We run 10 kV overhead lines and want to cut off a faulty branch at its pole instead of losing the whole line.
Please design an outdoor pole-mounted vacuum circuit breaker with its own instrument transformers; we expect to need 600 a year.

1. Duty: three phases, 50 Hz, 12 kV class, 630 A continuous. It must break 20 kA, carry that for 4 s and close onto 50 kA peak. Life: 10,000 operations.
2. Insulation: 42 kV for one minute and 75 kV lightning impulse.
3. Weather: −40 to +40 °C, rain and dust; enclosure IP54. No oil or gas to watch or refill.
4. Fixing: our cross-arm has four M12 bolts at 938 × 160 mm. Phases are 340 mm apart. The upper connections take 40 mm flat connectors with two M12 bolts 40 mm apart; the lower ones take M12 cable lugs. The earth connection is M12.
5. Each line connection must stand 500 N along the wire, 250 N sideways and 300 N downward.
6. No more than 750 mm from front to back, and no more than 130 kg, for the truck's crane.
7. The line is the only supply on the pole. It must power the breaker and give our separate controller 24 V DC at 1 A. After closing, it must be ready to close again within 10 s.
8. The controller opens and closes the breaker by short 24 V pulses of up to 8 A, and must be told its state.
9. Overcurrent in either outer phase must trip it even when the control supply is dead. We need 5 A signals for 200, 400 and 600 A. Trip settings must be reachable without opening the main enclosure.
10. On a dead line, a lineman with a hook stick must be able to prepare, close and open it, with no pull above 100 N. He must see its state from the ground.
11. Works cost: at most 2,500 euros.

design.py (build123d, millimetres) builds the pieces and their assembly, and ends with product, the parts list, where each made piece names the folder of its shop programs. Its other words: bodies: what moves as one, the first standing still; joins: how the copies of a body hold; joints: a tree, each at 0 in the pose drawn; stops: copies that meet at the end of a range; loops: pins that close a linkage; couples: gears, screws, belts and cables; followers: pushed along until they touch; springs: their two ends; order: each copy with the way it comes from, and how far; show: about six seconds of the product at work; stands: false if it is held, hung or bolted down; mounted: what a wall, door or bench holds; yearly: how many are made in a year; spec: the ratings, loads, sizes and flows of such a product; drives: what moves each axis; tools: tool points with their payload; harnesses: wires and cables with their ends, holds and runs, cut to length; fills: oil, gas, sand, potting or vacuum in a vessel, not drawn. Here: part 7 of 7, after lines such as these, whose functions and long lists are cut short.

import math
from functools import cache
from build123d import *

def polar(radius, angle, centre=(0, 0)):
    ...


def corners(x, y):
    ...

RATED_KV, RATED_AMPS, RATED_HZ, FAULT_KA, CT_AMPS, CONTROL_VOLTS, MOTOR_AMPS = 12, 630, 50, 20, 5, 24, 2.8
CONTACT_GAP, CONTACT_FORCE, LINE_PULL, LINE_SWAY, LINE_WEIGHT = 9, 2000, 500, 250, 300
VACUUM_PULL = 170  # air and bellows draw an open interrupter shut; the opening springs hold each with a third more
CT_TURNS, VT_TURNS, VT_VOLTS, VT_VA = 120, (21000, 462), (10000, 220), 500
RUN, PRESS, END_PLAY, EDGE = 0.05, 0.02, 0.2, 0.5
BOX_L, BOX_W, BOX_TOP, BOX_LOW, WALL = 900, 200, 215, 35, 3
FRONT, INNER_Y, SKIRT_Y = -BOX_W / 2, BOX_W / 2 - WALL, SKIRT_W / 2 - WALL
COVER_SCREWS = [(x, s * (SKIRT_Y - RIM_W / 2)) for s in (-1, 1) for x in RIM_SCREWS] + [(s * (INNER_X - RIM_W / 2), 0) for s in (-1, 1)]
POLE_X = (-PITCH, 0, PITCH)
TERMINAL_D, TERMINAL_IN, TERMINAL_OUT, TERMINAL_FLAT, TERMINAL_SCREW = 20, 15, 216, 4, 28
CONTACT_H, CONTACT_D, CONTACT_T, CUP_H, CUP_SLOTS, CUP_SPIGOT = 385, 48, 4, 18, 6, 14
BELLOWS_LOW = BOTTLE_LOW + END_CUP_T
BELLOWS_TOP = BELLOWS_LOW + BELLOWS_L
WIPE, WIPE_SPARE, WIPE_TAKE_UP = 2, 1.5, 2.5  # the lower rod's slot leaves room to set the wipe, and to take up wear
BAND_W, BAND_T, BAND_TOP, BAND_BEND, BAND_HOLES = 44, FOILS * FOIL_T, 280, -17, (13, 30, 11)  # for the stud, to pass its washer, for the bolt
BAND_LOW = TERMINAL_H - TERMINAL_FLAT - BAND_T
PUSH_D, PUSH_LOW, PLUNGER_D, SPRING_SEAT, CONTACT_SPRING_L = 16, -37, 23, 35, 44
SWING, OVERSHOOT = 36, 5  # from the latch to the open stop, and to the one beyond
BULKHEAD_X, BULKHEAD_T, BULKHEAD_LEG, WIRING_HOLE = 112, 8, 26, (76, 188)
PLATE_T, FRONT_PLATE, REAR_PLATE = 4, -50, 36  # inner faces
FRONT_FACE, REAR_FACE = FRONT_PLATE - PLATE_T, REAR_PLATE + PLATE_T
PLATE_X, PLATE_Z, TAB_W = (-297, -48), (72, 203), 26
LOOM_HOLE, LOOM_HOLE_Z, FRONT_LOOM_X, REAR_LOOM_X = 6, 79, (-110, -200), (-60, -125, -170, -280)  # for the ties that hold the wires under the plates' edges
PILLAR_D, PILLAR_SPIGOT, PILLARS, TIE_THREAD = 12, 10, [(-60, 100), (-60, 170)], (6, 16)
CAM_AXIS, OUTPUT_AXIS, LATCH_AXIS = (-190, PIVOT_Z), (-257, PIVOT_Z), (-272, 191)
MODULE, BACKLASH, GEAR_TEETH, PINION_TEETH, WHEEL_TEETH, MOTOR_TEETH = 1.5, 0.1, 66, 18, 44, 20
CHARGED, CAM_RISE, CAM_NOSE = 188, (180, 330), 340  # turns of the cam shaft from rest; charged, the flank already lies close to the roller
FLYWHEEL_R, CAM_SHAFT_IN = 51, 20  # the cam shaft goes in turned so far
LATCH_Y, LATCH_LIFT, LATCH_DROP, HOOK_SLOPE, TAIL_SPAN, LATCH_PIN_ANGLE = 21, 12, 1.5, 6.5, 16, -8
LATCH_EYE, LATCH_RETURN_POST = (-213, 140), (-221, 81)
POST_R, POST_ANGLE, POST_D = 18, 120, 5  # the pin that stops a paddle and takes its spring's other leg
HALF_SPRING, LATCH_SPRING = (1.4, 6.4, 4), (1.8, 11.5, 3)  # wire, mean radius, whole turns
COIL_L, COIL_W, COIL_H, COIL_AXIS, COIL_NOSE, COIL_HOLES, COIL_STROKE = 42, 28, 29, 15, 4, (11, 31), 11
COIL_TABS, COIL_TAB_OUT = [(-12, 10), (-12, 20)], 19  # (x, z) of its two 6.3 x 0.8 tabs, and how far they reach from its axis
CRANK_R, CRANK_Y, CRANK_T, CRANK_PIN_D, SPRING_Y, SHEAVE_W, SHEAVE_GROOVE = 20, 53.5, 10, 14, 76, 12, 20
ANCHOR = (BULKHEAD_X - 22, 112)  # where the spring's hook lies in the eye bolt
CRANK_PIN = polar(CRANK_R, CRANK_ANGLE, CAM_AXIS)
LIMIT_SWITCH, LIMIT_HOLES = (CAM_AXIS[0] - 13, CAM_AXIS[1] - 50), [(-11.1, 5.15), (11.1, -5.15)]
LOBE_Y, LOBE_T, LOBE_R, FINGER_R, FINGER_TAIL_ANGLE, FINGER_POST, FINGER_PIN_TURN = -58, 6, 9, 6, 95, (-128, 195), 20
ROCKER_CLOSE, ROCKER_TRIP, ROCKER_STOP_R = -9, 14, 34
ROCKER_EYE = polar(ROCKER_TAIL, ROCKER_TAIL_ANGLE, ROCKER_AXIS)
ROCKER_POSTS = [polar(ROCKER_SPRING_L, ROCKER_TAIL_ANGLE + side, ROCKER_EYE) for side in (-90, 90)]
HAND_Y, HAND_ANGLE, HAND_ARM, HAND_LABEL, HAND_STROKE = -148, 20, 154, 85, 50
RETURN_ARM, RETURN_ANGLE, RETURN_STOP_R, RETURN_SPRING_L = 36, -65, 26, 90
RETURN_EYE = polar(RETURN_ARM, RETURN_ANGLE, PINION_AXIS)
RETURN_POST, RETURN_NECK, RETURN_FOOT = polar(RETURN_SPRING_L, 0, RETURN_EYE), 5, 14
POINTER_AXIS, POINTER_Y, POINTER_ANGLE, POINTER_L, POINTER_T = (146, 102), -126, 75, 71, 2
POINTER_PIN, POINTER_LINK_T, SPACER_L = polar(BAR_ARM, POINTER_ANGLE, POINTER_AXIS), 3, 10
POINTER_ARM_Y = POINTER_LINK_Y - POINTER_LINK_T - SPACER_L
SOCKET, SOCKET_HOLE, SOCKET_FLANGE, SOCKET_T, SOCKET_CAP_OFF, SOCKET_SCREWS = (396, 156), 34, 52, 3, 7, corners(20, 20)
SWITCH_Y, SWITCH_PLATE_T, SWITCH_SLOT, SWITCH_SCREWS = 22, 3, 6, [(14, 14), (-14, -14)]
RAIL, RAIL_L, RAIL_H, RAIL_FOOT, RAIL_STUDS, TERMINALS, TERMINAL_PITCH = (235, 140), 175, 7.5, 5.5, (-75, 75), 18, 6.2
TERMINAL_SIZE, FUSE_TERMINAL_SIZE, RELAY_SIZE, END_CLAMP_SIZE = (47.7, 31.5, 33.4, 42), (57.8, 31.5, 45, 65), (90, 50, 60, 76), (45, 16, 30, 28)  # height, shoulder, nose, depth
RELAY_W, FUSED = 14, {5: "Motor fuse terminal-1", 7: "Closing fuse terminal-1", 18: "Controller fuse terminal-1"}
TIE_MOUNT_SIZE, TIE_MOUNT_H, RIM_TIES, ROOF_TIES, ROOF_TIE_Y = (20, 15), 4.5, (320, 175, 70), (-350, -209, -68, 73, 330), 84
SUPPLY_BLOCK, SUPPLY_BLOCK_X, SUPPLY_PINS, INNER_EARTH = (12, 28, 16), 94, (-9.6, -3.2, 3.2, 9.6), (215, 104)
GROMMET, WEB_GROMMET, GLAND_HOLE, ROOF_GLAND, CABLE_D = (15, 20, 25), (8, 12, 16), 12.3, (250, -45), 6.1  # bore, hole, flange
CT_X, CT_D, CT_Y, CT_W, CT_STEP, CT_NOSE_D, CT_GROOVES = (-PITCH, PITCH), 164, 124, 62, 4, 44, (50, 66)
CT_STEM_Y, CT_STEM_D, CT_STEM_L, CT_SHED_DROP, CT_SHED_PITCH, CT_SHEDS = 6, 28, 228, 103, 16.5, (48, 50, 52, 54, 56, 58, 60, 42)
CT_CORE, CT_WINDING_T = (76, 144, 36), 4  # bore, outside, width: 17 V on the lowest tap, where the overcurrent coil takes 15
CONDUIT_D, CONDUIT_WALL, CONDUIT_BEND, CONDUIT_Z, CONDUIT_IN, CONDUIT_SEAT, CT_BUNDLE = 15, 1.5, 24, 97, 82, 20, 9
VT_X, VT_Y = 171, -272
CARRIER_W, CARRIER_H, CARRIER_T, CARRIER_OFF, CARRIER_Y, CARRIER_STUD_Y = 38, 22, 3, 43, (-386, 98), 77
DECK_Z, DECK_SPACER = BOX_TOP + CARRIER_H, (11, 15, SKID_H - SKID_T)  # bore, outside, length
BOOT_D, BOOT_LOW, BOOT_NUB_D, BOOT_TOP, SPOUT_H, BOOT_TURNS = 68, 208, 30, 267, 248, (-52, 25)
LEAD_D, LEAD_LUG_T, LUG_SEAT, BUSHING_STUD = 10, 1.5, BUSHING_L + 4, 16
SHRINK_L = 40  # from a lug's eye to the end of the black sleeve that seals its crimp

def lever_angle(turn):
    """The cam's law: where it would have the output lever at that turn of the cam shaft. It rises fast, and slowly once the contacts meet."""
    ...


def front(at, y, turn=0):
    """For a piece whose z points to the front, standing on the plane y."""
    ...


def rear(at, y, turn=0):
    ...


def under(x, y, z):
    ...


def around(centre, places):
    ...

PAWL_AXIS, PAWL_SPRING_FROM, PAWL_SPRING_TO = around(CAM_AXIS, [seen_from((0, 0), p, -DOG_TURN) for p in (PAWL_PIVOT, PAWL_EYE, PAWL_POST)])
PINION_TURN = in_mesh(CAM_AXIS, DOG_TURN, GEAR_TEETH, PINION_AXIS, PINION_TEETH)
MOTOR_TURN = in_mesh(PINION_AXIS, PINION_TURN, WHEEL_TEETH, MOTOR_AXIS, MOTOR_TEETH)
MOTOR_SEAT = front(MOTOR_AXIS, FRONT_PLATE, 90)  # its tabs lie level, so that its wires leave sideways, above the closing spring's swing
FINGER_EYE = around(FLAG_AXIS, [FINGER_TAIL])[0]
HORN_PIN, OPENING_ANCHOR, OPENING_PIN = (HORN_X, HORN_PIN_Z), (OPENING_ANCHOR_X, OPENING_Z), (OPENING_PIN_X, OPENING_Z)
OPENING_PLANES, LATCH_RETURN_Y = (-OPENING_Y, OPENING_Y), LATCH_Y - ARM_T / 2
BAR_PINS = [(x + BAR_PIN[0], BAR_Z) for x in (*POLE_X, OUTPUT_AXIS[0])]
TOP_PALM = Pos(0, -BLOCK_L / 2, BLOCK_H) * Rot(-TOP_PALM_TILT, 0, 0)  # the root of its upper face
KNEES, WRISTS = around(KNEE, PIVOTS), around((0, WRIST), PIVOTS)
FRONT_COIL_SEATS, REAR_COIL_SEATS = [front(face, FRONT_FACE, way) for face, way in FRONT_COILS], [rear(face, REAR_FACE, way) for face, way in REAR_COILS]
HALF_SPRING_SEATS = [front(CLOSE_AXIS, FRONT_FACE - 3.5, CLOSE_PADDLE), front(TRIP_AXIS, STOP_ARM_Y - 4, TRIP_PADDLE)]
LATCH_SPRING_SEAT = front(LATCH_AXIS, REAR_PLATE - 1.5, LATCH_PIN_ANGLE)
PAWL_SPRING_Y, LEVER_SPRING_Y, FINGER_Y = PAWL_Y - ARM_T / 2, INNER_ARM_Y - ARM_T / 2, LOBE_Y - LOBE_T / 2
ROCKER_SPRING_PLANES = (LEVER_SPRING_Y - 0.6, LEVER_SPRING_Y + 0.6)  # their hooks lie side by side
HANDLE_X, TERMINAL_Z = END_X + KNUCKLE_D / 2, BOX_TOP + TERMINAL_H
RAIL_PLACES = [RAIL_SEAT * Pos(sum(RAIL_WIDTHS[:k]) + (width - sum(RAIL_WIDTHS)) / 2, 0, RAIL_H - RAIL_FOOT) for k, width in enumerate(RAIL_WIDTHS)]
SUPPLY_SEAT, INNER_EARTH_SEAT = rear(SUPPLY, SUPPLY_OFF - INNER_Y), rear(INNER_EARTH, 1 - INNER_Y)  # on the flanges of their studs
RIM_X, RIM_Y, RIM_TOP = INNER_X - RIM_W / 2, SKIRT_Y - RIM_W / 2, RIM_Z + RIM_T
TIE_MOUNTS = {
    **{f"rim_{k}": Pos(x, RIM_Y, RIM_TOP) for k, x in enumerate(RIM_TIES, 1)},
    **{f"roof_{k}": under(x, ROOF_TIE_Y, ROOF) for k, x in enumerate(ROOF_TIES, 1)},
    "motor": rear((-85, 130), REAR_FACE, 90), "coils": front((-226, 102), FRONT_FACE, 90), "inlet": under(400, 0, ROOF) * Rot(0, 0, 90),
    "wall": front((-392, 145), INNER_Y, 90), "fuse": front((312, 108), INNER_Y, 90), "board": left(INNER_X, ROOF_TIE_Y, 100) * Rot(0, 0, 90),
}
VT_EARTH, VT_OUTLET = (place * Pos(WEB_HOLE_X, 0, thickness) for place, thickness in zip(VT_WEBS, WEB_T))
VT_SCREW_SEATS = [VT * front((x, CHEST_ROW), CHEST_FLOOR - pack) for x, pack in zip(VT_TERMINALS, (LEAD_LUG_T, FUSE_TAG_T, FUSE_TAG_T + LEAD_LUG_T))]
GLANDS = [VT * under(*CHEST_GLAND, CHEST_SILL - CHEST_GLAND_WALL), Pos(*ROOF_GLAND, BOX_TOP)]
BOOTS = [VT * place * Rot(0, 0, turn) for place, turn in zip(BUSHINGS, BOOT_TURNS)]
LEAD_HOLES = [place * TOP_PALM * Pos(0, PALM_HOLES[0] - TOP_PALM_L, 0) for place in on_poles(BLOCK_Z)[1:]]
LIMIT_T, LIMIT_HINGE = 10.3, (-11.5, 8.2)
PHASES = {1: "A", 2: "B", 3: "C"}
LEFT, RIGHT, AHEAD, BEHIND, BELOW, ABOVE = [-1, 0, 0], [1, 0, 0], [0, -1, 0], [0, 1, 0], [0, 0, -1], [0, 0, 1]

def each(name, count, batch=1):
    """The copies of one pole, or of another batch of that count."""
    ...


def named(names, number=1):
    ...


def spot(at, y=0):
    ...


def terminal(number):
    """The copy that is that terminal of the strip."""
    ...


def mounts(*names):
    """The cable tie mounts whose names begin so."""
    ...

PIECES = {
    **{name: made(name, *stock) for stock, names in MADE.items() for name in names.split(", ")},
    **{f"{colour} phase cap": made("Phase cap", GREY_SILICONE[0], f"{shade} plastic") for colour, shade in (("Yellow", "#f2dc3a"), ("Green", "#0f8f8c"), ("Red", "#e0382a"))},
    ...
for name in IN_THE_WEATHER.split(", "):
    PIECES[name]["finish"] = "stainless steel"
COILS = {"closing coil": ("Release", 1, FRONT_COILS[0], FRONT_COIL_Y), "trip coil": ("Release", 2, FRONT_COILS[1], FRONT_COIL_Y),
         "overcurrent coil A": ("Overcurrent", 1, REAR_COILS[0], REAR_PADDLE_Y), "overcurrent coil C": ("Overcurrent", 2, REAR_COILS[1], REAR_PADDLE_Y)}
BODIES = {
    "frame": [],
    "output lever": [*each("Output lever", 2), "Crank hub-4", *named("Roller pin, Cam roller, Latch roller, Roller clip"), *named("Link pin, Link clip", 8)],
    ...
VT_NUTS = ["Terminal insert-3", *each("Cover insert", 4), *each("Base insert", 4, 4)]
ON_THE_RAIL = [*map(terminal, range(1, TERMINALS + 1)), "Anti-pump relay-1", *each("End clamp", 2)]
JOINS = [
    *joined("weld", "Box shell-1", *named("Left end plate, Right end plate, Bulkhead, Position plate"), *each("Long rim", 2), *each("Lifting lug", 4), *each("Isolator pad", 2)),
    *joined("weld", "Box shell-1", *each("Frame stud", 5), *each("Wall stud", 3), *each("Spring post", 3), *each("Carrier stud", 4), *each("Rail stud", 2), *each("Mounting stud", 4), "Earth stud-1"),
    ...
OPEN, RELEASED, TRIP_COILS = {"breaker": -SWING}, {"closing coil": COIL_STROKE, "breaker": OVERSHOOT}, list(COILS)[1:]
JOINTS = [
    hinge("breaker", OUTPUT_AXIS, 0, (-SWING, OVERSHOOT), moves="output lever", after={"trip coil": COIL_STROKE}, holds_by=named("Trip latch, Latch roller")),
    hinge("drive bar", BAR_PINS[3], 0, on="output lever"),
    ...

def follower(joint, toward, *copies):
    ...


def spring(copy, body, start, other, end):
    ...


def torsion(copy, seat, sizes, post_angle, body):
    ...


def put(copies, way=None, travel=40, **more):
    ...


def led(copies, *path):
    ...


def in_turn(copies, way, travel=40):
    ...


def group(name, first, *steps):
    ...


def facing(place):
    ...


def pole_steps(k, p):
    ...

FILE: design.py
def ct_steps(k):
    return [
        group(f"CT {k}", f"CT core-{k}", put(f"CT winding-{k}", in_place="wound"), put(f"CT body-{k}", in_place="poured"), put(f"CT conduit-{k}", BELOW)),
        put(f"@CT {k}", BEHIND, 160), led(f"Conduit bush-{k}", (0, -12, 0), OUT),
    ]


def hand_steps(name, strap, rings, labels, rivets):
    return group(name, strap, put(rings, AHEAD), put(named(labels), AHEAD), put(rivets, AHEAD))


OUT = (0, 0, -220)  # down through the open bottom
ORDER = [
    # The carrier studs' heads are welded all round, and tried for leaks, while the shell is still empty
    put("Box shell-1"), *in_turn([each("Carrier stud", 4), *named("Bulkhead, Switch plate"), each("Frame stud", 5), each("Wall stud", 3), [*each("Spring post", 3), "Earth stud-1"], each("Rail stud", 2), each("Mounting stud", 4), each("Long rim", 2)], BELOW, 200),
    put("Left end plate-1", LEFT), put("Right end plate-1", RIGHT), *in_turn([each("Board stud", 4), each("Short rim", 2)], BELOW, 200),
    put([*each("Lifting lug", 4), "Bond stud-1"], ABOVE), put(each("Isolator pad", 2), BEHIND), put("Position plate-1", AHEAD),
    *[group(f"handle {k}", f"Handle-{k}", led(f"Handle knuckle-{2 * k - 1}", (0, 34, 0), (0, 0, 30)), led(f"Handle knuckle-{2 * k}", (0, -34, 0), (0, 0, 30))) for k in (1, 2)],
    put(["@handle 1"], LEFT), put(named("Earth boss"), LEFT), put(["@handle 2"], RIGHT),
    put(named("Nameplate, Charge plate, Position label"), AHEAD), put([*each("Plate rivet", 6), *each("Position rivet", 4)], AHEAD), led("End label-1", (-1, 0, 0), (0, -200, 0)), put(each("Lifting label", 2), ABOVE),
    *in_turn([[*each("Boss gasket", 2), "Pointer gasket-1"], [*each("Shaft boss", 2), *named("Pointer boss, Control socket")], [*each("Boss screw", 6), *each("Socket screw", 4)], "Socket cap-1"], AHEAD),
    led("Boss nut-1", (0, 20, 0), OUT), led(each("Socket nut", 4), (0, 25, 0), OUT), led("Bulkhead grommet-1", (30, 0, 0), OUT), put("Cable gland-2", ABOVE), put("Gland nut-2", BELOW, 220),
    led(each("Conduit gland", 2), (0, -20, 0), OUT), put(each("Conduit nut", 2), BEHIND),
    group("anchor", "Anchor bolt-1", put("Anchor lock nut-1", RIGHT, 60)), led("@anchor", (-45, 0, 0), (0, -20, 0), OUT), led("Anchor nut-1", (40, 0, 0), OUT),
    *[led(copies, (0, -30, 0), OUT) for copies in ("Terminal rail-1", each("Rail washer", 2), each("Rail nut", 2), *ON_THE_RAIL)],
    led(mounts("rim"), (0, 0, 2), (0, -22, 0), OUT), led(mounts("roof", "inlet", "wall", "fuse"), (0, -2, -20), (0, -25, 0), OUT), led(mounts("board"), (-25, -10, 0), OUT),
    *[led(copies, (-30, 0, 0), OUT) for copies in (each("Standoff", 4), "Overcurrent board-1", each("Board screw", 4))],

    group("sheave", "Spring sheave-1", put("Sheave bearing-1", BEHIND)),
    group("spring crank", "Spring crank-1", *in_turn(["Crank pin-1", "@sheave"], BEHIND), put("Sheave clip-1", BELOW)),
    group("charging gear", "Charging gear-1", put("Gear bush-1", BEHIND)),
    group("pawl", "Drive pawl-1", put("Hook pin-3", AHEAD)),
    group(
        "cam shaft", "Cam shaft-1", put("Cam key-1", LEFT), *in_turn(named("Closing cam, Cam spacer, Closing latch arm"), AHEAD, 80),
        *in_turn([named("Pawl pin, Pawl post"), "@pawl", "Pawl spring-1", "@charging gear"], AHEAD, 60),
    ),
    group(
        "output lever", "Crank hub-4", put("Output lever-1", AHEAD), put("Output lever-2", BEHIND), put("Cam roller-1", ABOVE), put("Roller pin-1", AHEAD, 50),
        put("Latch roller-1", BEHIND), put("Roller clip-1", ABOVE), put("Output axle-1", AHEAD, 80), put("Front hub spacer-1", AHEAD), put("Rear hub spacer-1", BEHIND),
    ),
    group("interlock", "Interlock link-1", put("Interlock pin-1", BEHIND)),
    group("latches", "Latch axle-1", put("Front latch spacer-1", AHEAD, 80), *in_turn(["Trip latch-1", "Hook pin-1", "@interlock", *named("Rear latch spacer, Latch spring")], BEHIND)),
    group("lifter", "Lifter pillar-1", put("Pawl lifter-1", AHEAD)),
    group("motor wheel", "Motor wheel-1", put("Drive clutch-1", AHEAD)),
    group(
        "front frame", "Front frame plate-1", put([*named("Bearing housing, Pinion bush"), *each("Half shaft bush", 2)], BEHIND), put(named("Bearing outer ring, Bearing inner ring"), BEHIND),
        put([*named("Closing post, Pointer post"), *mounts("coils")], AHEAD), put(named("Motor, Motor gearbox, Motor shaft"), BEHIND), put(each("Motor screw", 4), AHEAD),
        *[put(named("Release coil, Release plunger", k), AHEAD) for k in (1, 2)], put(each("Front coil screw", 4), BEHIND),
    ),
    group(
        "mechanism", "Rear frame plate-1", put([*named("Backstop housing, Clutch holder, Latch return post"), *each("Half shaft bush", 2, 2)], AHEAD), put(each("Backstop screw", 3), AHEAD),
        put(named("Backstop outer ring, Backstop inner ring"), AHEAD), put([*each("Holder screw", 3), "Holding clutch-1", "Trip post-1", *mounts("motor")], BEHIND),
        *[put(named("Overcurrent coil, Overcurrent plunger", k), BEHIND) for k in (1, 2)], put(each("Rear coil screw", 4), AHEAD),
        put(named("Limit switch, Limit switch lever"), BEHIND), put(each("Limit screw", 2), BEHIND), *in_turn([each("Limit washer", 2), each("Limit nut", 2)], AHEAD),
        put([*each("Pillar", 2), "Closing half shaft-1"], AHEAD, 60), put("@latches", AHEAD, 160, turn={"at": spot(LATCH_AXIS), "axis": AHEAD, "angle": LATCH_LIFT}),
        put("Latch post-1", BEHIND), *in_turn(["Trip half shaft-1", "Latch return spring-1", "@output lever", "@lifter"], AHEAD, 160),
        put("@cam shaft", AHEAD, 160, turn={"at": spot(CAM_AXIS), "axis": AHEAD, "angle": CAM_SHAFT_IN}), *in_turn(["Pinion shaft-1", "@front frame"], AHEAD, 160),
        *in_turn([each("Tie washer", 4), each("Tie screw", 4)], AHEAD), *in_turn([each("Tie washer", 4, 2), each("Tie screw", 4, 2)], BEHIND),
        put("Motor pinion-1", AHEAD), put("Pinion set screw-1", spot(polar(1, MOTOR_TURN))), put("@motor wheel", AHEAD), put("Wheel pin-1", spot(polar(1, PINION_TURN))),
        *in_turn(named("Pointer lobe, Half shaft spring, Closing paddle, Trip paddle"), AHEAD), put(each("Paddle pin", 2), AHEAD),
        *in_turn([*named("Overcurrent paddle, Half shaft washer"), "Half shaft spring-2", *named("Trip stop arm, Stop arm pin"), "@spring crank", "Crank circlip-1"], BEHIND),
        put(each("Paddle clip", 2), ABOVE), put(each("Paddle clip", 5)[2:], LEFT), put("Lobe clip-1", BELOW),
    ),
    *[step for k, p in PHASES.items() for step in pole_steps(k, p)],
    *[led(copies, (0, 25, 0), OUT) for copies in (each("Mounting washer", 4), "Power supply-1", each("Mounting nut", 4))], *ct_steps(1), *ct_steps(2),
    led("@mechanism", (0, 0, -80), (0, 4, 0), OUT), *in_turn([each("Frame washer", 5), each("Frame nut", 5)], BELOW, 220),
    led(named("Auxiliary switch, Auxiliary rotor"), OUT), led(each("Auxiliary screw", 2), (0, -15, 0), OUT), led(named("Buffer, Buffer rod"), (30, 0, 0), OUT), led("Buffer nut-1", (80, 0, 0), OUT),
    group("drive bar", "Drive bar-1", put(each("Bar bush", 4), AHEAD), put("Opening pin-1", BEHIND, 50)),
    led("@drive bar", OUT), led("Closing spring-1", (0, 0, -35), (0, -9, 0), OUT), led(each("Bar pin", 2), (0, -30, 0), OUT), put(each("Bar clip", 2), BELOW, 90),
    led(each("Crank link", 2), OUT), led(each("Link pin", 2, 4), (0, -40, 0), OUT), led(each("Link clip", 2, 4), (-22, 0, 0), OUT),

    *[group(f"{name.lower()} with seal", f"{name}-1", put(seal, BEHIND, 150)) for name, seal in zip(("Rocker shaft", "Lever shaft", "Position shaft", "Charge pointer shaft"), [*each("Shaft seal", 3), "Pointer seal-1"])],
    group("pointer finger", "Pointer finger-1", put("Finger hook pin-1", BEHIND)),
    led("@pointer finger", (0, -20, 0), OUT), put("@charge pointer shaft with seal", AHEAD, 70), led("Pointer clip-1", (0, 0, -20), (0, 5, 0), OUT),
    led("Finger pin-1", spot(polar(-15, FINGER_PIN_TURN)), (0, -22, 0), OUT), led("Pointer spring-1", (0, -23, 0), (-10, 0, 0), OUT),
    group("rocker arm", "Rocker arm-1", put("Hook pin-2", BEHIND)),
    led("@rocker arm", (-100, 0, 0), (0, 10, 0), (0, 0, -75), (16, 0, 0), OUT), put("@rocker shaft with seal", AHEAD), led("Arm pin-1", (0, 0, -40), (0, 10, 0), OUT),
    *[led(copy, (0, 12, 0), OUT) for copy in each("Rocker spring", 2)],
    group("return arm", "Return arm-1", put("Hook pin-4", BEHIND)),
    *in_turn(named("Lever gasket, Lever boss"), AHEAD), led("@return arm", (0, 0, -50), (0, 10, 0), OUT), put("@lever shaft with seal", AHEAD, 50), *in_turn([each("Lever boss washer", 3), each("Lever boss screw", 3)], AHEAD),
    led("Arm pin-2", spot(polar(50, RETURN_ANGLE + 90)), (0, 9, 0), OUT), led("Lever spring-1", (0, 12, 0), OUT),
    group("position arm", "Position arm-1", *in_turn(["Bar bush-5", "Link spacer-2", "Pointer link-1", "Bar pin-4"], BEHIND), put("Bar clip-4", BELOW)),
    led("@position arm", OUT), put("@position shaft with seal", AHEAD, 160), led("Arm pin-3", spot(polar(-40, POINTER_ANGLE + 90)), OUT),
    led("Link spacer-1", OUT), led("Bar pin-3", (0, -30, 0), OUT), led("Bar clip-3", OUT),
    # The three main springs are hooked on slack; their nuts then draw them up, and set the closing and opening speeds
    *[step for k in (1, 2) for step in (group(f"tensioner {k}", f"Tension bolt-{k}", put(f"Tension lock nut-{k}", LEFT, 110)), led(f"@tensioner {k}", (95, 0, 0), OUT))],
    led(each("Tension nut", 2), (-84, 0, 0), OUT), *[led(copy, (0, y, 0), OUT) for copy, y in zip(each("Opening spring", 2), OPENING_PLANES)],
    hand_steps("rocker", "Rocker-1", each("Pull ring", 2), "Open label, Close label", each("Label rivet", 4)),
    hand_steps("charging lever", "Charging lever-1", "Pull ring-3", "Charge label", each("Label rivet", 2, 3)),
    *in_turn([named("Position pointer, Charge pointer"), "Pointer washer-1", "Pointer nut-1", "@charging lever", "@rocker", each("Shaft washer", 3), each("Shaft nut", 3)], AHEAD),

    *in_turn([each("CT collar", 2), each("Lower terminal", 3)], BEHIND, 70), *in_turn([each("Lower clamp washer", 6), each("Lower clamp screw", 6)], LEFT),
    put(each("Top terminal", 3), ABOVE, 50), *in_turn([each("Top clamp washer", 3), each("Top clamp screw", 3)], LEFT), *in_turn([each("Top clamp washer", 3, 2), each("Top clamp nut", 3)], RIGHT),
    put(named("Yellow phase cap, Green phase cap, Red phase cap"), ABOVE, 70),
    group("lid gasket", "Lid gasket-1", put(each("Lid stop", 2), RIGHT)), *in_turn(["@lid gasket", "Setting lid-1"], ABOVE, 200), put(each("Lid screw", 2), RIGHT),
    *in_turn(named("Earth washer, Earth tag, Earth lock washer, Earth bolt"), LEFT), *in_turn(named("Bond washer, Bond nut"), ABOVE),

    group("VT bracket", "VT deck-1", put(each("VT carrier", 2), BELOW)),
    group("VT base", "VT skid-1", put(named("VT web, VT rear web"), RIGHT), put("VT skid-2", RIGHT), put("Web grommet-1", BEHIND), *in_turn(named("VT earth washer, VT earth screw"), AHEAD)),
    group("VT secondary coil", "VT secondary-1", *in_turn([each("VT secondary lead", 2), each("Terminal insert", 2)], AHEAD)),
    group(
        "VT", "VT former-1", put("@VT secondary coil", RIGHT, 100), *[put(copy, in_place="wound") for copy in named("VT barrier, VT primary")], put(each("VT primary rod", 2), ABOVE),
        put("VT core half-1", LEFT, 60), put("VT core half-2", RIGHT, 60), put("VT core band-1", in_place="tied"), put(VT_NUTS, BELOW), put("VT earth lead-1", RIGHT),
        *[put(copy, in_place="poured") for copy in named("VT core cushion, VT body")], put("Cable gland-1", BELOW), led("Gland nut-1", (0, 0, 8), (0, -40, 0)), *in_turn(["@VT base", each("VT bolt", 4)], BELOW, 60),
    ),
    *in_turn([each("Carrier spacer", 4), "@VT bracket", each("Carrier washer", 4), each("Carrier nut", 4), each("Deck spacer", 4), "@VT"], ABOVE, 60), put(each("Deck bolt", 4), BELOW, 70), *in_turn([each("Deck washer", 4), each("Deck nut", 4)], ABOVE, 25),
    *[put(copy, facing(boot), 70) for k, boot in enumerate(BOOTS, 1) for copy in named("Bushing seat nut, Bushing nut, VT boot", k)],
    *in_turn([each("Lead washer", 2), each("Lead bolt", 2)], facing(TOP_PALM), 60), *in_turn([each("Lead washer", 2, 2), each("Lead lock washer", 2), each("Lead nut", 2)], facing(TOP_PALM * under(0, 0, 0))),
    *in_turn(["Fuse-1", each("VT terminal washer", 3), each("VT terminal screw", 3), "VT cover gasket-1", each("VT cover stop", 4), "VT terminal cover-1", each("VT cover screw", 4)], AHEAD),
    *[led(copy, (0, 20, 0), OUT) for copy in named("Earth stud washer, Earth stud nut")],
    group("bottom cover", "Bottom cover-1", put("Breather-1", BELOW), put(named("Breather nut, Cover gasket"), ABOVE), put(each("Cover stop", len(COVER_SCREWS)), ABOVE)),
    *in_turn(["@bottom cover", each("Cover screw", len(COVER_SCREWS))], BELOW, 60),
]


def ring_end(copy, size, place, off=EDGE):
    """A lug that lies on the place, that far toward its lead, which leaves along the place's x."""
    seat = Plane(place)
    return {"on": copy, "by": f"ring M{size}", "at": list(seat.origin + seat.x_dir * off), "out": list(seat.x_dir), "row": list(seat.z_dir)}


def vt_lead(k, phase, turn, length, *points, **laying):
    """The M8 bolt keeps its lug on the palm until the line is connected; the lug then goes onto the line's outer M12 bolt."""
    palm = LEAD_HOLES[k] * Rot(0, 0, turn)
    sleeves = {"spout": BOOTS[k] * Pos(SHRINK_L, 0, SPOUT_H), "lug": palm * Pos(SHRINK_L, 0, LEAD_D / 2)}
    return {
        "name": f"VT lead {phase}",
        "after": f"Bushing seat nut-{k + 1}",
        "ends": {"bushing": ring_end(f"Bushing seat nut-{k + 1}", 8, BOOTS[k] * Pos(0, 0, LUG_SEAT)), "palm": ring_end(f"Top terminal-{k + 2}", 12, palm, 4)},
        "holds": {name: {"at": list(place.position), "along": list(Plane(place).x_dir)} for name, place in sleeves.items()},
        "runs": [{"via": ["bushing", 29, "spout"], "cover": "shrink"}, {"via": ["spout", length, *points, "lug"], "cover": "red sleeve", **laying}, {"via": ["lug", 25.5, "palm"], "cover": "shrink"}],
        "wires": [[f"Line {phase}", "bushing.1", "palm.1", "16 mm2 red silicone", VT_VA / VT_VOLTS[0]]],
    }


def wire_end(copy, by, out, **pins):
    """Single wires that leave one way, each at its own point."""
    middle = sum((Vector(at) for at in pins.values()), Vector()) / len(pins)
    return {"on": copy, "by": by, "at": list(middle), "out": list(out), "pins": {pin: list(at) for pin, at in pins.items()}}


def point(place, *at):
    return (place * Pos(*at)).position


def rail_mouth(number, side, size, level=0):
    return point(RAIL_PLACES[number], 0, side[2] * size[0] / 2, RAIL_FOOT + 0.55 * size[1] + 3 * level)


def terminal_end(side, numbers):
    return wire_end(terminal((numbers[0] + numbers[-1]) // 2), "ferrule", side, **{f"X{n}": rail_mouth(n, side, FUSE_TERMINAL_SIZE if n in FUSED else TERMINAL_SIZE) for n in numbers})


def relay_end(side, *pins):
    return wire_end("Anti-pump relay-1", "ferrule", side, **{pin: rail_mouth(TERMINALS + 1, side, RELAY_SIZE, level) for level, pin in enumerate(pins, -1)})


def auxiliary_end(side, *pins):
    seat = rear(POINTER_AXIS, SWITCH_Y)
    return wire_end("Auxiliary switch-1", "screw", side, **dict(zip(pins, [point(seat, x, -24 * side[2], z) for z in (14, 32) for x in (-10, 10)])))


def coil_end(copy, seat, side, by):
    """Push-on receptacles on its two tabs, with their wires downward."""
    return wire_end(copy, f"{by} 6.3", BELOW, **{f"A{n}": point(seat, x, side * COIL_TAB_OUT, z) for n, (x, z) in enumerate(COIL_TABS, 1)})


def plug_ends(out, other, **more):
    """One half of each of the plug pairs at which the mechanism parts from the box."""
    return {name: {"by": kind, "at": at, "out": out, "row": ABOVE, "mates": f"{other}.{name}", "after": "Closing spring-1", **more} for name, (kind, at) in PLUGS.items()}


def supply_end(side, *pins):
    return wire_end("Power supply-1", "ferrule", BEHIND, **{pin: point(SUPPLY_SEAT, side * SUPPLY_BLOCK_X, y, SUPPLY_BLOCK[2]) for pin, y in zip(pins, SUPPLY_PINS)})


def tied(**bundles):
    """Holds on the mounts of those names, for bundles so far across."""
    return {name: {"tie": mounts(name)[0], "at": list(point(TIE_MOUNTS[name], 0, 0, TIE_MOUNT_H + across / 2)), "along": list(Plane(TIE_MOUNTS[name]).x_dir)} for name, across in bundles.items()}


def under_plate(side, y, places, bundles):
    """Ties through a frame plate's holes, round bundles so far across under its edge."""
    return {f"{side.lower()}_{k}": {"tie": f"{side} frame plate-1", "at": [x, y, PLATE_Z[0] - across / 2], "along": LEFT} for k, (x, across) in enumerate(zip(places, bundles), 1)}


LIMIT_SEAT = front(LIMIT_SWITCH, REAR_FACE + LIMIT_T / 2)
PLUGS = {"plug": ("Mini-Fit 2x3", [5, 56, 62]), "ct_plug": ("Mega-Fit 2x2", [5, 76, 62])}
VT_AMPS = round(VT_VA / VT_VOLTS[1], 1)
VT_SUPPLY = {
    "name": "VT supply",
    "after": "Fuse-1",
    "ends": {
        "vt": wire_end("Fuse-1", "ring M6", BELOW, N=point(VT_SCREW_SEATS[0], 0, 0, -LEAD_LUG_T), L=point(VT_SCREW_SEATS[2], 0, 0, -LEAD_LUG_T)) | {"row": AHEAD, "fitted_in_place": True},
        "mains": supply_end(-1, "L", "N", "PE") | {"fitted_in_place": True},
        "earth": {"on": "Earth stud-1", "by": "ring M6", "at": list(INNER_EARTH_SEAT.position), "out": LEFT, "row": BEHIND},
    },
    "holds": {
        **{name: {"by": f"Cable gland-{k}", "at": list(point(place, 0, 0, 6.5)), "along": BELOW} for k, (name, place) in enumerate(zip(("chest", "box"), GLANDS), 1)},
        "carrier": {"tie": "VT carrier-2", "at": [VT_X + CARRIER_OFF + 12, -125, DECK_Z + CABLE_D / 2], "along": BEHIND},
    },
    "runs": [
        ["vt", 43, "chest", 290, [160, -345, 246], [205, -240, 250], *[list(point(VT_OUTLET, 0, 0, past)) for past in (-14, 6)], "carrier"],
        ["carrier", 115, [246, -70, 256], "box", 145, [228, -40, 178], [176, -44, 166], "mains"],
        ["mains", 130, [162, -50, 135], [172, -80, 108], "earth"],
    ],
    "cables": [{"kind": "2x1 cable", "d": CABLE_D, "from": "vt", "to": "mains", "cores": [["L", "L", "L", "brown", VT_AMPS], ["N", "N", "N", "blue", VT_AMPS]]}],
    "wires": [["PE", "mains.PE", "earth.1", "1.5 mm2 green-yellow"], ["N>PE", "mains.N", "earth.1", "1.5 mm2 green-yellow"]],
}

# Two wires in one terminal share a twin ferrule
COMMANDS = [("Close", "brown"), ("0V", "blue"), ("Trip", "orange"), ("Trip return", "blue"), ("Signal supply", "white", 0.1), ("Closed", "grey"), ("Charged", "violet")]
CONTROL_TERMINALS, CT_TERMINALS, CT_COLOURS = range(5, 14), {"A": range(1, 5), "C": range(14, 18)}, {"A": "yellow", "C": "red"}
CONTROL_INPUT = {
    "name": "Control input",
    "after": "Conduit bush-2",
    "ends": {
        "socket": wire_end("Control socket-1", "solder", BEHIND, **{f"P{n + 1}": spot(polar(11.5, 36 * n, SOCKET), FRONT + 16) for n in range(len(CONTROL_TERMINALS))}),
        "output": supply_end(1, "PLUS1", "PLUS2", "MINUS1", "MINUS2"),
        "rail": terminal_end(ABOVE, CONTROL_TERMINALS), "feed": terminal_end(BELOW, [TERMINALS]), "fused": terminal_end(ABOVE, [TERMINALS]),
    },
    "holds": {**tied(inlet=11, roof_5=11, fuse=4), "fork": {"at": [396, -38, 180], "along": [0, 1, 1]}, "drop": {"at": [358, ROOF_TIE_Y - 2, 201], "along": LEFT}},
    "runs": [
        ["socket", 52, "fork", 47, "inlet", 110, [392, 62, 200], "drop", 29, "roof_5", 125, [252, 72, 196], "rail"], ["output", 70, "fork"],
        ["drop", 125, [322, 80, 182], [312, 82, 140], "fuse", 85, [306, 86, 82], [286, 76, 82], "feed"], ["roof_5", 70, [294, 76, 196], "fused"],
    ],
    "wires": [
        ["+24V", "output.PLUS1", "rail.X5", "2.5 mm2 red", MOTOR_AMPS], ["0V", "output.MINUS1", "rail.X8", "1.5 mm2 blue", MOTOR_AMPS], ["0V", "output.MINUS1", "rail.X6", "1.5 mm2 blue", 0.1],
        ["+24V", "output.PLUS2", "feed.X18", "2.5 mm2 red", 1], ["+24V", "fused.X18", "socket.P1", "1 mm2 red", 1], ["0V", "output.MINUS2", "socket.P2", "1.5 mm2 blue", 1],
        *[[net, f"socket.P{n + 1}", f"rail.X{CONTROL_TERMINALS[n]}", f"1 mm2 {colour}", *amps] for n, (net, colour, *amps) in enumerate(COMMANDS, 2)],
    ],
}

def overcurrent_wires(phase, end, pins):
    """The CT's outer taps and the coil lie side by side on the board, which shunts them; so the CT stays closed when the coil is unplugged."""
    board, (out, back), (first, *_, last) = f"board_{phase.lower()}", CT_PLUG_PINS[phase], CT_TERMINALS[phase]
    far = [(f"{phase}_S4", f"{end}.X{last}"), (f"{phase}_S4", f"ct_plug.{out}"), (f"GND>{phase}_S1", f"ct_plug.{back}"), (f"GND>{phase}_S1", f"{end}.X{first}")]
    return [[net, f"{board}.{pin}", to, f"2.5 mm2 {CT_COLOURS[phase]}", CT_AMPS] for (net, to), pin in zip(far, pins)]


CT_PLUG_PINS = {"A": (1, 2), "C": (3, 4)}
BOX_WIRING = {
    "name": "Box",
    "after": "Conduit bush-2",
    "ends": {
        "control": terminal_end(BELOW, CONTROL_TERMINALS), "ratio_a": terminal_end(BELOW, (1, 4)), "ratio_c": terminal_end(ABOVE, (14, 17)),
        "relay": relay_end(BELOW, "COM", "NC", "NO"), "relay_coil": relay_end(ABOVE, "A1", "A2"),
        "aux_top": auxiliary_end(ABOVE, "K13", "K14", "K23", "K24"), "aux_low": auxiliary_end(BELOW, "K31", "K32", "K43", "K44") | {"out": [0, 1, -1]},
        **{end: {"board": "Overcurrent board-1", "ref": ref, "out": BEHIND} for end, ref in (("board_a", "J1"), ("board_c", "J2"))},
        **plug_ends(RIGHT, "Mechanism"),
    },
    "holds": {
        **tied(rim_1=13, rim_2=16, rim_3=13, board=12),
        **{f"b{n}": {"at": [x, RIM_Y - 3, RIM_TOP + 12], "along": LEFT} for n, x in enumerate((242, 202, 120), 1)},
        "b4": {"at": [259, 34, 160], "along": BELOW},
    },
    "runs": [
        ["relay", 75, "b1", 42, "b2", 28, "rim_2", 57, "b3", 52, "rim_3", 78, "plug"], ["rim_3", 62, "ct_plug"],
        ["control", 70, "b2"], ["ratio_a", 98, [195, 80, 78], "b1"], ["ratio_c", 85, [261, 52, 194], "b4", 140, [253, 48, 90], "b1"], ["relay_coil", 84, [274, 44, 200], "b4"],
        ["aux_low", 70, [146, 72, 60], "b3"], ["aux_top", 150, [152, 62, 150], [164, 76, 112], [150, 84, 72], "b3"],
        ["b1", 83, "rim_1", 148, [385, 93, 58], [428, 86, 66], "board", 80, [428, 80, 140], "board_a"], ["board", 60, [428, 74, 122], "board_c"],
    ],
    "wires": [
        ["+24V", "control.X5", "plug.1", "1 mm2 red", MOTOR_AMPS], ["0V", "plug.2", "control.X8", "1 mm2 blue", MOTOR_AMPS], ["Charged", "plug.3", "control.X13", "1 mm2 violet"],
        ["Close", "control.X7", "relay.COM", "1 mm2 brown"], ["Close once", "relay.NC", "aux_low.K31", "1 mm2 brown"], ["Closing coil", "aux_low.K32", "plug.4", "1 mm2 brown"],
        ["Close", "control.X7", "aux_top.K13", "1 mm2 brown"], ["Anti-pump", "aux_top.K14", "relay.NO", "1 mm2 black"],
        ["Anti-pump", "relay.NO", "relay_coil.A1", "1 mm2 black"], ["0V", "relay_coil.A2", "control.X6", "1 mm2 blue"],
        ["Trip", "control.X9", "aux_low.K43", "1 mm2 orange"], ["Trip coil", "aux_low.K44", "plug.5", "1 mm2 orange"], ["Trip return", "plug.6", "control.X10", "1 mm2 blue"],
        ["Signal supply", "control.X11", "aux_top.K23", "1 mm2 white", 0.1], ["Closed", "aux_top.K24", "control.X12", "1 mm2 grey"],
        *overcurrent_wires("A", "ratio_a", (1, 2, 3, 4)), *overcurrent_wires("C", "ratio_c", (4, 3, 2, 1)),
    ],
}
MECHANISM_WIRING = {
    "name": "Mechanism",
    "after": "Lobe clip-1",  # it is wired and tried on the bench
    "ends": {
        **plug_ends(LEFT, "Box"),
        "brushes": wire_end("Motor-1", "flag 4.8", RIGHT, PLUS=point(MOTOR_SEAT, 13.8, 0, -123), MINUS=point(MOTOR_SEAT, -13.8, 0, -123)),
        "limit": wire_end("Limit switch-1", "spade 4.8", RIGHT, NC=point(LIMIT_SEAT, 21.9, 4.5, 0), NO=point(LIMIT_SEAT, 21.9, -1.5, 0)),
        "limit_feed": wire_end("Limit switch-1", "flag 4.8", RIGHT, COM=point(LIMIT_SEAT, -9, -16, 0)),
        "close": coil_end("Release coil-1", FRONT_COIL_SEATS[0], -1, "spade"), "trip": coil_end("Release coil-2", FRONT_COIL_SEATS[1], -1, "flag"),
        "coil_a": coil_end("Overcurrent coil-1", REAR_COIL_SEATS[0], 1, "flag"), "coil_c": coil_end("Overcurrent coil-2", REAR_COIL_SEATS[1], 1, "spade"),
    },
    "holds": {
        **under_plate("Rear", REAR_PLATE + PLATE_T / 2, REAR_LOOM_X, (13, 12, 10, 8)), **under_plate("Front", FRONT_PLATE - PLATE_T / 2, FRONT_LOOM_X, (7, 7)), **tied(motor=5, coils=5),
        "pillar": {"tie": "Pillar-1", "at": spot(polar(PILLAR_D / 2 + 3.5, 135, PILLARS[0])), "along": AHEAD},  # over the drive bar
        **{name: {"at": [x, REAR_PLATE + PLATE_T / 2, PLATE_Z[0] - 7], "along": LEFT} for name, x in (("fork", -86), ("branch", -218))},
    },
    "runs": [
        {"via": ["plug", 63, "rear_1", 26.5, "fork", 40, "rear_2", 46, "rear_3", 49, "branch", 64, "rear_4"], "cover": "braid"}, {"via": ["ct_plug", 71, "rear_1"], "cover": "braid"}, ["rear_4", 54, "coil_c"],
        ["fork", 82, [-101, 50, 70], [-96, 46, 102], "motor", 80, [-80, 48, 153], [-76, 70, 169], "brushes"], ["rear_2", 53, [-152, 48, 78], "limit"], ["rear_3", 40, "limit_feed"], ["branch", 63, [-238, 50, 76], "coil_a"],
        {"via": ["fork", 94, [-100, 28, 80], [-82, 24, 102], "pillar", 100, [-70, -32, 96], [-82, -46, 72], "front_1", 91, "front_2"], "cover": "braid"},  # keeps the wires off the plates' edges
        ["front_2", 54, [-220, -60, 74], "coils", 39, "close"], ["front_2", 80, [-230, -66, 76], "trip"],
    ],
    "wires": [
        ["+24V", "plug.1", "brushes.PLUS", "1 mm2 red", MOTOR_AMPS], ["Motor run", "brushes.MINUS", "limit.NC", "1 mm2 black", MOTOR_AMPS], ["0V", "limit_feed.COM", "plug.2", "1 mm2 blue", MOTOR_AMPS],
        ["Closing coil", "plug.4", "close.A1", "1 mm2 brown"], ["Charged", "close.A2", "limit.NO", "1 mm2 violet"], ["Charged", "limit.NO", "plug.3", "1 mm2 violet"],
        ["Trip coil", "plug.5", "trip.A1", "1 mm2 orange"], ["Trip return", "trip.A2", "plug.6", "1 mm2 blue"],
        *[[f"{phase}_{tap}", f"ct_plug.{pin}", f"coil_{phase.lower()}.{tab}", f"2.5 mm2 {CT_COLOURS[phase]}", CT_AMPS] for phase, pins in CT_PLUG_PINS.items() for tap, pin, tab in zip(("S4", "S1"), pins, ("A1", "A2"))],
    ],
}


def ct_leads(k, phase, side, holds, *way):
    """They come with the transformer, and get their ferrules once they are through the bush."""
    x, y = CT_X[k - 1], CT_Y + CT_STEM_Y
    taps = {f"S{n}": (*at, TERMINAL_Z - CT_CORE[1] / 2 - CT_WINDING_T) for n, at in enumerate(around((x, y), corners(2, 2)), 1)}
    bend = [[x, *polar(CONDUIT_BEND, angle, (y - CONDUIT_BEND, CONDUIT_Z + CONDUIT_BEND))] for angle in (0, -30, -60, -90)]
    return {
        "name": f"CT {phase} leads",
        "after": f"Conduit bush-{k}",
        "ends": {"ct": wire_end(f"CT winding-{k}", "lead", BELOW, **taps), "rail": terminal_end(side, CT_TERMINALS[phase]) | {"fitted_in_place": True}},
        "holds": {"bush": {"by": f"Conduit bush-{k}", "at": [x, CONDUIT_IN + 3, CONDUIT_Z], "along": AHEAD}, **holds},
        "runs": [{"via": ["ct", 322, *bend, "bush"], "cover": "twisted", "in": f"CT conduit-{k}"}, {"via": ["bush", *way, "rail"], "cover": "twisted"}],
        "wires": [[f"{phase}_{tap}", f"ct.{tap}", f"rail.X{n}", f"2.5 mm2 {CT_COLOURS[phase]}", CT_AMPS] for tap, n in zip(taps, CT_TERMINALS[phase])],
    }


def closing_step(turn):
    return {"move": {"closing stroke": turn - CHARGED, "breaker": max(lever_angle(turn) + 1, -SWING)}, "seconds": 0.08, "steady": True}


product = {
    "name": "Outdoor pole-mounted vacuum circuit breaker 12 kV 630 A",
    "yearly": 600,
    "pieces": PIECES,
    "bodies": BODIES,
    "joins": JOINS,
    "joints": JOINTS,
    "stops": [
        {"joint": "breaker", "at": -SWING, "between": ["Pole crank-3", "Stop pin-1"]},
        {"joint": "breaker", "at": OVERSHOOT, "between": ["Pole crank-3", "Stop pin-2"]},
        {"joint": "rocker", "at": ROCKER_CLOSE, "between": ["Rocker arm-1", "Wall stud-1"]},
        {"joint": "rocker", "at": ROCKER_TRIP, "between": ["Rocker arm-1", "Wall stud-1"]},
        {"joint": "charging lever", "at": 0, "between": ["Return arm-1", "Wall stud-2"]},
        {"joint": "charging lever", "at": -HAND_STROKE, "between": ["Return arm-1", "Wall stud-3"]},
    ],
    "loops": [
        *[{"between": [f"crank {p}", "crank link" if p == "A" else "drive bar"], "at": spot(at), "axis": AHEAD} for p, at in zip(PHASES.values(), BAR_PINS)],
        *[{"between": [f"toggle {p}", f"sleeve {p}"], "at": spot(at), "axis": AHEAD} for p, at in zip(PHASES.values(), WRISTS)],
        {"between": ["pointer link", "position pointer"], "at": spot(POINTER_PIN, POINTER_ARM_Y), "axis": AHEAD},
    ],
    "couples": [
        {"follows": "pinion", "drive": "charge", "ratio": -GEAR_TEETH / PINION_TEETH, "between": named("Pinion shaft, Charging gear")},
        {"follows": "motor", "drive": "pinion", "ratio": -WHEEL_TEETH / MOTOR_TEETH, "between": named("Motor pinion, Motor wheel")},
    ],
    "followers": [
        *[follower(f"contact {p}", 1, f"Contact-{k}", f"Contact-{k + 3}") for k, p in PHASES.items()],
        follower("buffer", -1, *named("Buffer rod, Drive bar")),
        follower("pawl", -1, *named("Drive pawl, Charging gear, Pawl lifter")),
        follower("charge pointer", -1, *named("Pointer finger, Pointer lobe")),
        follower("closing half shaft", -1, *named("Paddle pin, Rocker arm, Release plunger")),
        follower("trip paddle", -1, "Paddle pin-2", "Rocker arm-1", "Release plunger-2"),
        follower("overcurrent paddle", -1, "Overcurrent paddle-1", *each("Overcurrent plunger", 2)),
        follower("trip latch", -1, *named("Trip latch, Latch roller")),
        follower("trip half shaft", -1, *named("Trip half shaft, Trip paddle, Overcurrent paddle, Trip latch")),
        follower("interlock", -1, *named("Interlock link, Latch roller, Closing half shaft")),
        follower("limit lever", 1, *named("Limit switch lever, Spring crank")),
    ],
    "springs": [
        *[spring(f"{name}-{k}", body, [x, y, BOX_TOP + low], f"contact {p}", [x, 0, BOX_TOP + top]) for (k, p), x in zip(PHASES.items(), POLE_X) for name, body, y, low, top in (
            ("Contact spring", f"sleeve {p}", 0, SPRING_SEAT, SPRING_SEAT + CONTACT_SPRING_L),
            ("Bellows", "frame", 0, BELLOWS_LOW, BELLOWS_TOP),
            ("Flexible link", "frame", TERMINAL_SCREW, BAND_LOW, BAND_TOP),
        )],
        *[spring(copy, "frame", spot(OPENING_ANCHOR, y), "drive bar", spot(OPENING_PIN, y)) for copy, y in zip(each("Opening spring", 2), OPENING_PLANES)],
        spring("Closing spring-1", "frame", spot(ANCHOR, SPRING_Y), "cam shaft", spot(CRANK_PIN, SPRING_Y)),
        spring("Pawl spring-1", "pawl", spot(PAWL_SPRING_FROM, PAWL_SPRING_Y), "cam shaft", spot(PAWL_SPRING_TO, PAWL_SPRING_Y)),
        spring("Lever spring-1", "charging lever", spot(RETURN_EYE, LEVER_SPRING_Y), "frame", spot(RETURN_POST, LEVER_SPRING_Y)),
        spring("Pointer spring-1", "charge pointer", spot(FINGER_EYE, FINGER_Y), "frame", spot(FINGER_POST, FINGER_Y)),
        torsion("Half shaft spring-1", HALF_SPRING_SEATS[0], HALF_SPRING, POST_ANGLE, "closing half shaft"),
        torsion("Half shaft spring-2", HALF_SPRING_SEATS[1], HALF_SPRING, POST_ANGLE, "trip half shaft"),
        spring("Latch return spring-1", "trip latch", spot(LATCH_EYE, LATCH_RETURN_Y), "frame", spot(LATCH_RETURN_POST, LATCH_RETURN_Y)),
        *[spring(copy, "rocker", spot(ROCKER_EYE, y), "frame", spot(at, y)) for copy, at, y in zip(each("Rocker spring", 2), ROCKER_POSTS, ROCKER_SPRING_PLANES)],
        torsion("Latch spring-1", LATCH_SPRING_SEAT, LATCH_SPRING, 180, "interlock"),
    ],
    "drives": [
        {"joint": "charge", "by": named("Motor gearbox, Motor shaft"), "rated": 36, "peak": 44, "speed": 44, "brake": True},
        *[{"joint": coil, "by": named(f"{kind} coil, {kind} plunger", k), "rated": force, "peak": force, "speed": 800, "brake": False} for (coil, (kind, k, _, _)), force in zip(COILS.items(), (40, 40, 25, 25))],
    ],
    "tools": [{"on": f"Contact-{k}", "at": [x, 0, BOX_TOP + CONTACT_H], "payload_kg": 0} for k, x in zip(PHASES, POLE_X)],
    "fills": [{"in": f"Envelope-{k}", "of": "vacuum", "litres": 0.45} for k in PHASES],
    # Supplies and loads
    # Line, 10 kV 630 A: top palm, interrupter, flexible link, terminal rod, lower palm.
    # VT primary, 10 kV 0.05 A: from the top palms of phases B and C, by the two red leads.
    # VT secondary, 220 V 2.3 A: 6 A fuse in its terminal box, two-core cable, power supply; its neutral is earthed on the stud beside that.
    # Control, DC 24 V 14.6 A from the power supply, in 2.5 mm2 to the fuse terminals and in 1 mm2 from there:
    #   motor, 2.8 A, through its 4 A fuse and the limit switch; pins 1 and 2 of the socket, 1 A, through a 2 A fuse, for the controller that stands apart.
    # That controller's pulses, DC 24 V 7 A, come in by the socket:
    #   closing coil, through a 2.5 A time-lag fuse, the anti-pump relay, a break contact of the auxiliary switch and the limit switch's charged contact;
    #   trip coil, through a make contact. Another make contact picks up the relay; the last reports closed, and the limit switch reports charged by 0 V.
    # CT secondaries, 5 A (167 A in a fault), in 2.5 mm2 through stems and conduits: rail terminals, overcurrent board, overcurrent coils A and C.
    #   The board and these coils need no other supply. S1 is earthed on the rail, and the conduits by their glands.
    "harnesses": [
        vt_lead(0, "B", 180, 194, [-5, -212, 735], [-40, -176, 738], [-62, -144, 742], [-68, -120, 745], [-59, -102, 746], dressed=True),
        vt_lead(1, "C", -90, 145, [354, -232, 744], [346, -172, 757]),
        ct_leads(
            1, "A", ABOVE, tied(**dict.fromkeys(("wall", "roof_1", "roof_2", "roof_3", "roof_4"), CT_BUNDLE)),
            115, [-362, 62, 95], [-390, 78, 112], "wall", 92, [-386, 86, 192], "roof_1", 143, "roof_2", 143, "roof_3", 143, "roof_4", 141, [BULKHEAD_X + BULKHEAD_T / 2, *WIRING_HOLE], [165, 72, 199],
        ),
        ct_leads(2, "C", BELOW, {}, 137, [328, 56, 94], [293, 58, 82], [267, 68, 86]),
        VT_SUPPLY,
        CONTROL_INPUT,
        BOX_WIRING,
        MECHANISM_WIRING,
    ],
    "order": ORDER,
    "show": [
        {"move": {"charging lever": -HAND_STROKE, "charge": HAND_STROKE * PINION_TEETH / GEAR_TEETH}, "seconds": 0.6},  # charged by hand, then by the motor
        {"move": {"charging lever": 0}, "seconds": 0.4},
        {"move": {"charge": CHARGED}, "seconds": 1.3, "steady": True},
        {"move": dict.fromkeys(TRIP_COILS, COIL_STROKE), "seconds": 0.3},  # a fault trips it
        {"move": OPEN, "seconds": 0.4},
        {"move": dict.fromkeys(TRIP_COILS, 0), "seconds": 0.3},
        {"move": {"closing coil": COIL_STROKE}, "seconds": 0.3},  # it recloses
        *[closing_step(turn) for turn in range(CHARGED + 2, CAM_RISE[1] + 1, 14)],
        {"move": {"closing stroke": 360 - CHARGED}, "seconds": 0.15},
        {"move": {"breaker": 0, "closing coil": 0}, "seconds": 0.4},
        {"move": {"rocker": ROCKER_TRIP}, "seconds": 0.5},  # it is opened by hand
        {"move": OPEN, "seconds": 0.4},
        {"move": {"rocker": 0}, "seconds": 0.5},
    ],
    "stands": False,
    "mounted": named("Left end plate, Right end plate"),
    "spec": {
        "volts": 1000 * RATED_KV, "amps": RATED_AMPS, "hz": RATED_HZ, "ka": FAULT_KA, "bil_kv": 75, "watts_lost": 95, "cooling": "AN", "ip": "IP54",
        "grams": 113000,
        "size": [965, 680, 765],
        "work": [{"drive": "breaker", "by": "spring", "out": "sleeve B", "travel": CONTACT_GAP + WIPE, "newtons": VACUUM_PULL}],  # over the wipe it rises to CONTACT_FORCE
        "loads": [
            {"on": "Contact-5", "newtons": CONTACT_FORCE, "way": ABOVE},
            *[{"on": palm, "newtons": LINE_PULL, "way": way} for palm, way in (("Top terminal-1", AHEAD), ("Lower terminal-2", BEHIND))],
            *[{"on": palm, "newtons": newtons, "way": way} for palm in ("Top terminal-1", "Lower terminal-2") for newtons, way in ((LINE_SWAY, RIGHT), (LINE_WEIGHT, BELOW))],
        ],
        "mates": [["Top terminal-1", "bar end 40"], ["Lower terminal-2", "lug M12"], ["Terminal rail-1", "DIN rail"], ["Bottom cover-1", "gland hole M12"]],
        "swap": {"pull": ABOVE, "grip": "Lifting lug-1", "release": "four M12 bolts in the feet", "live": False, "tools": True},
    },
}
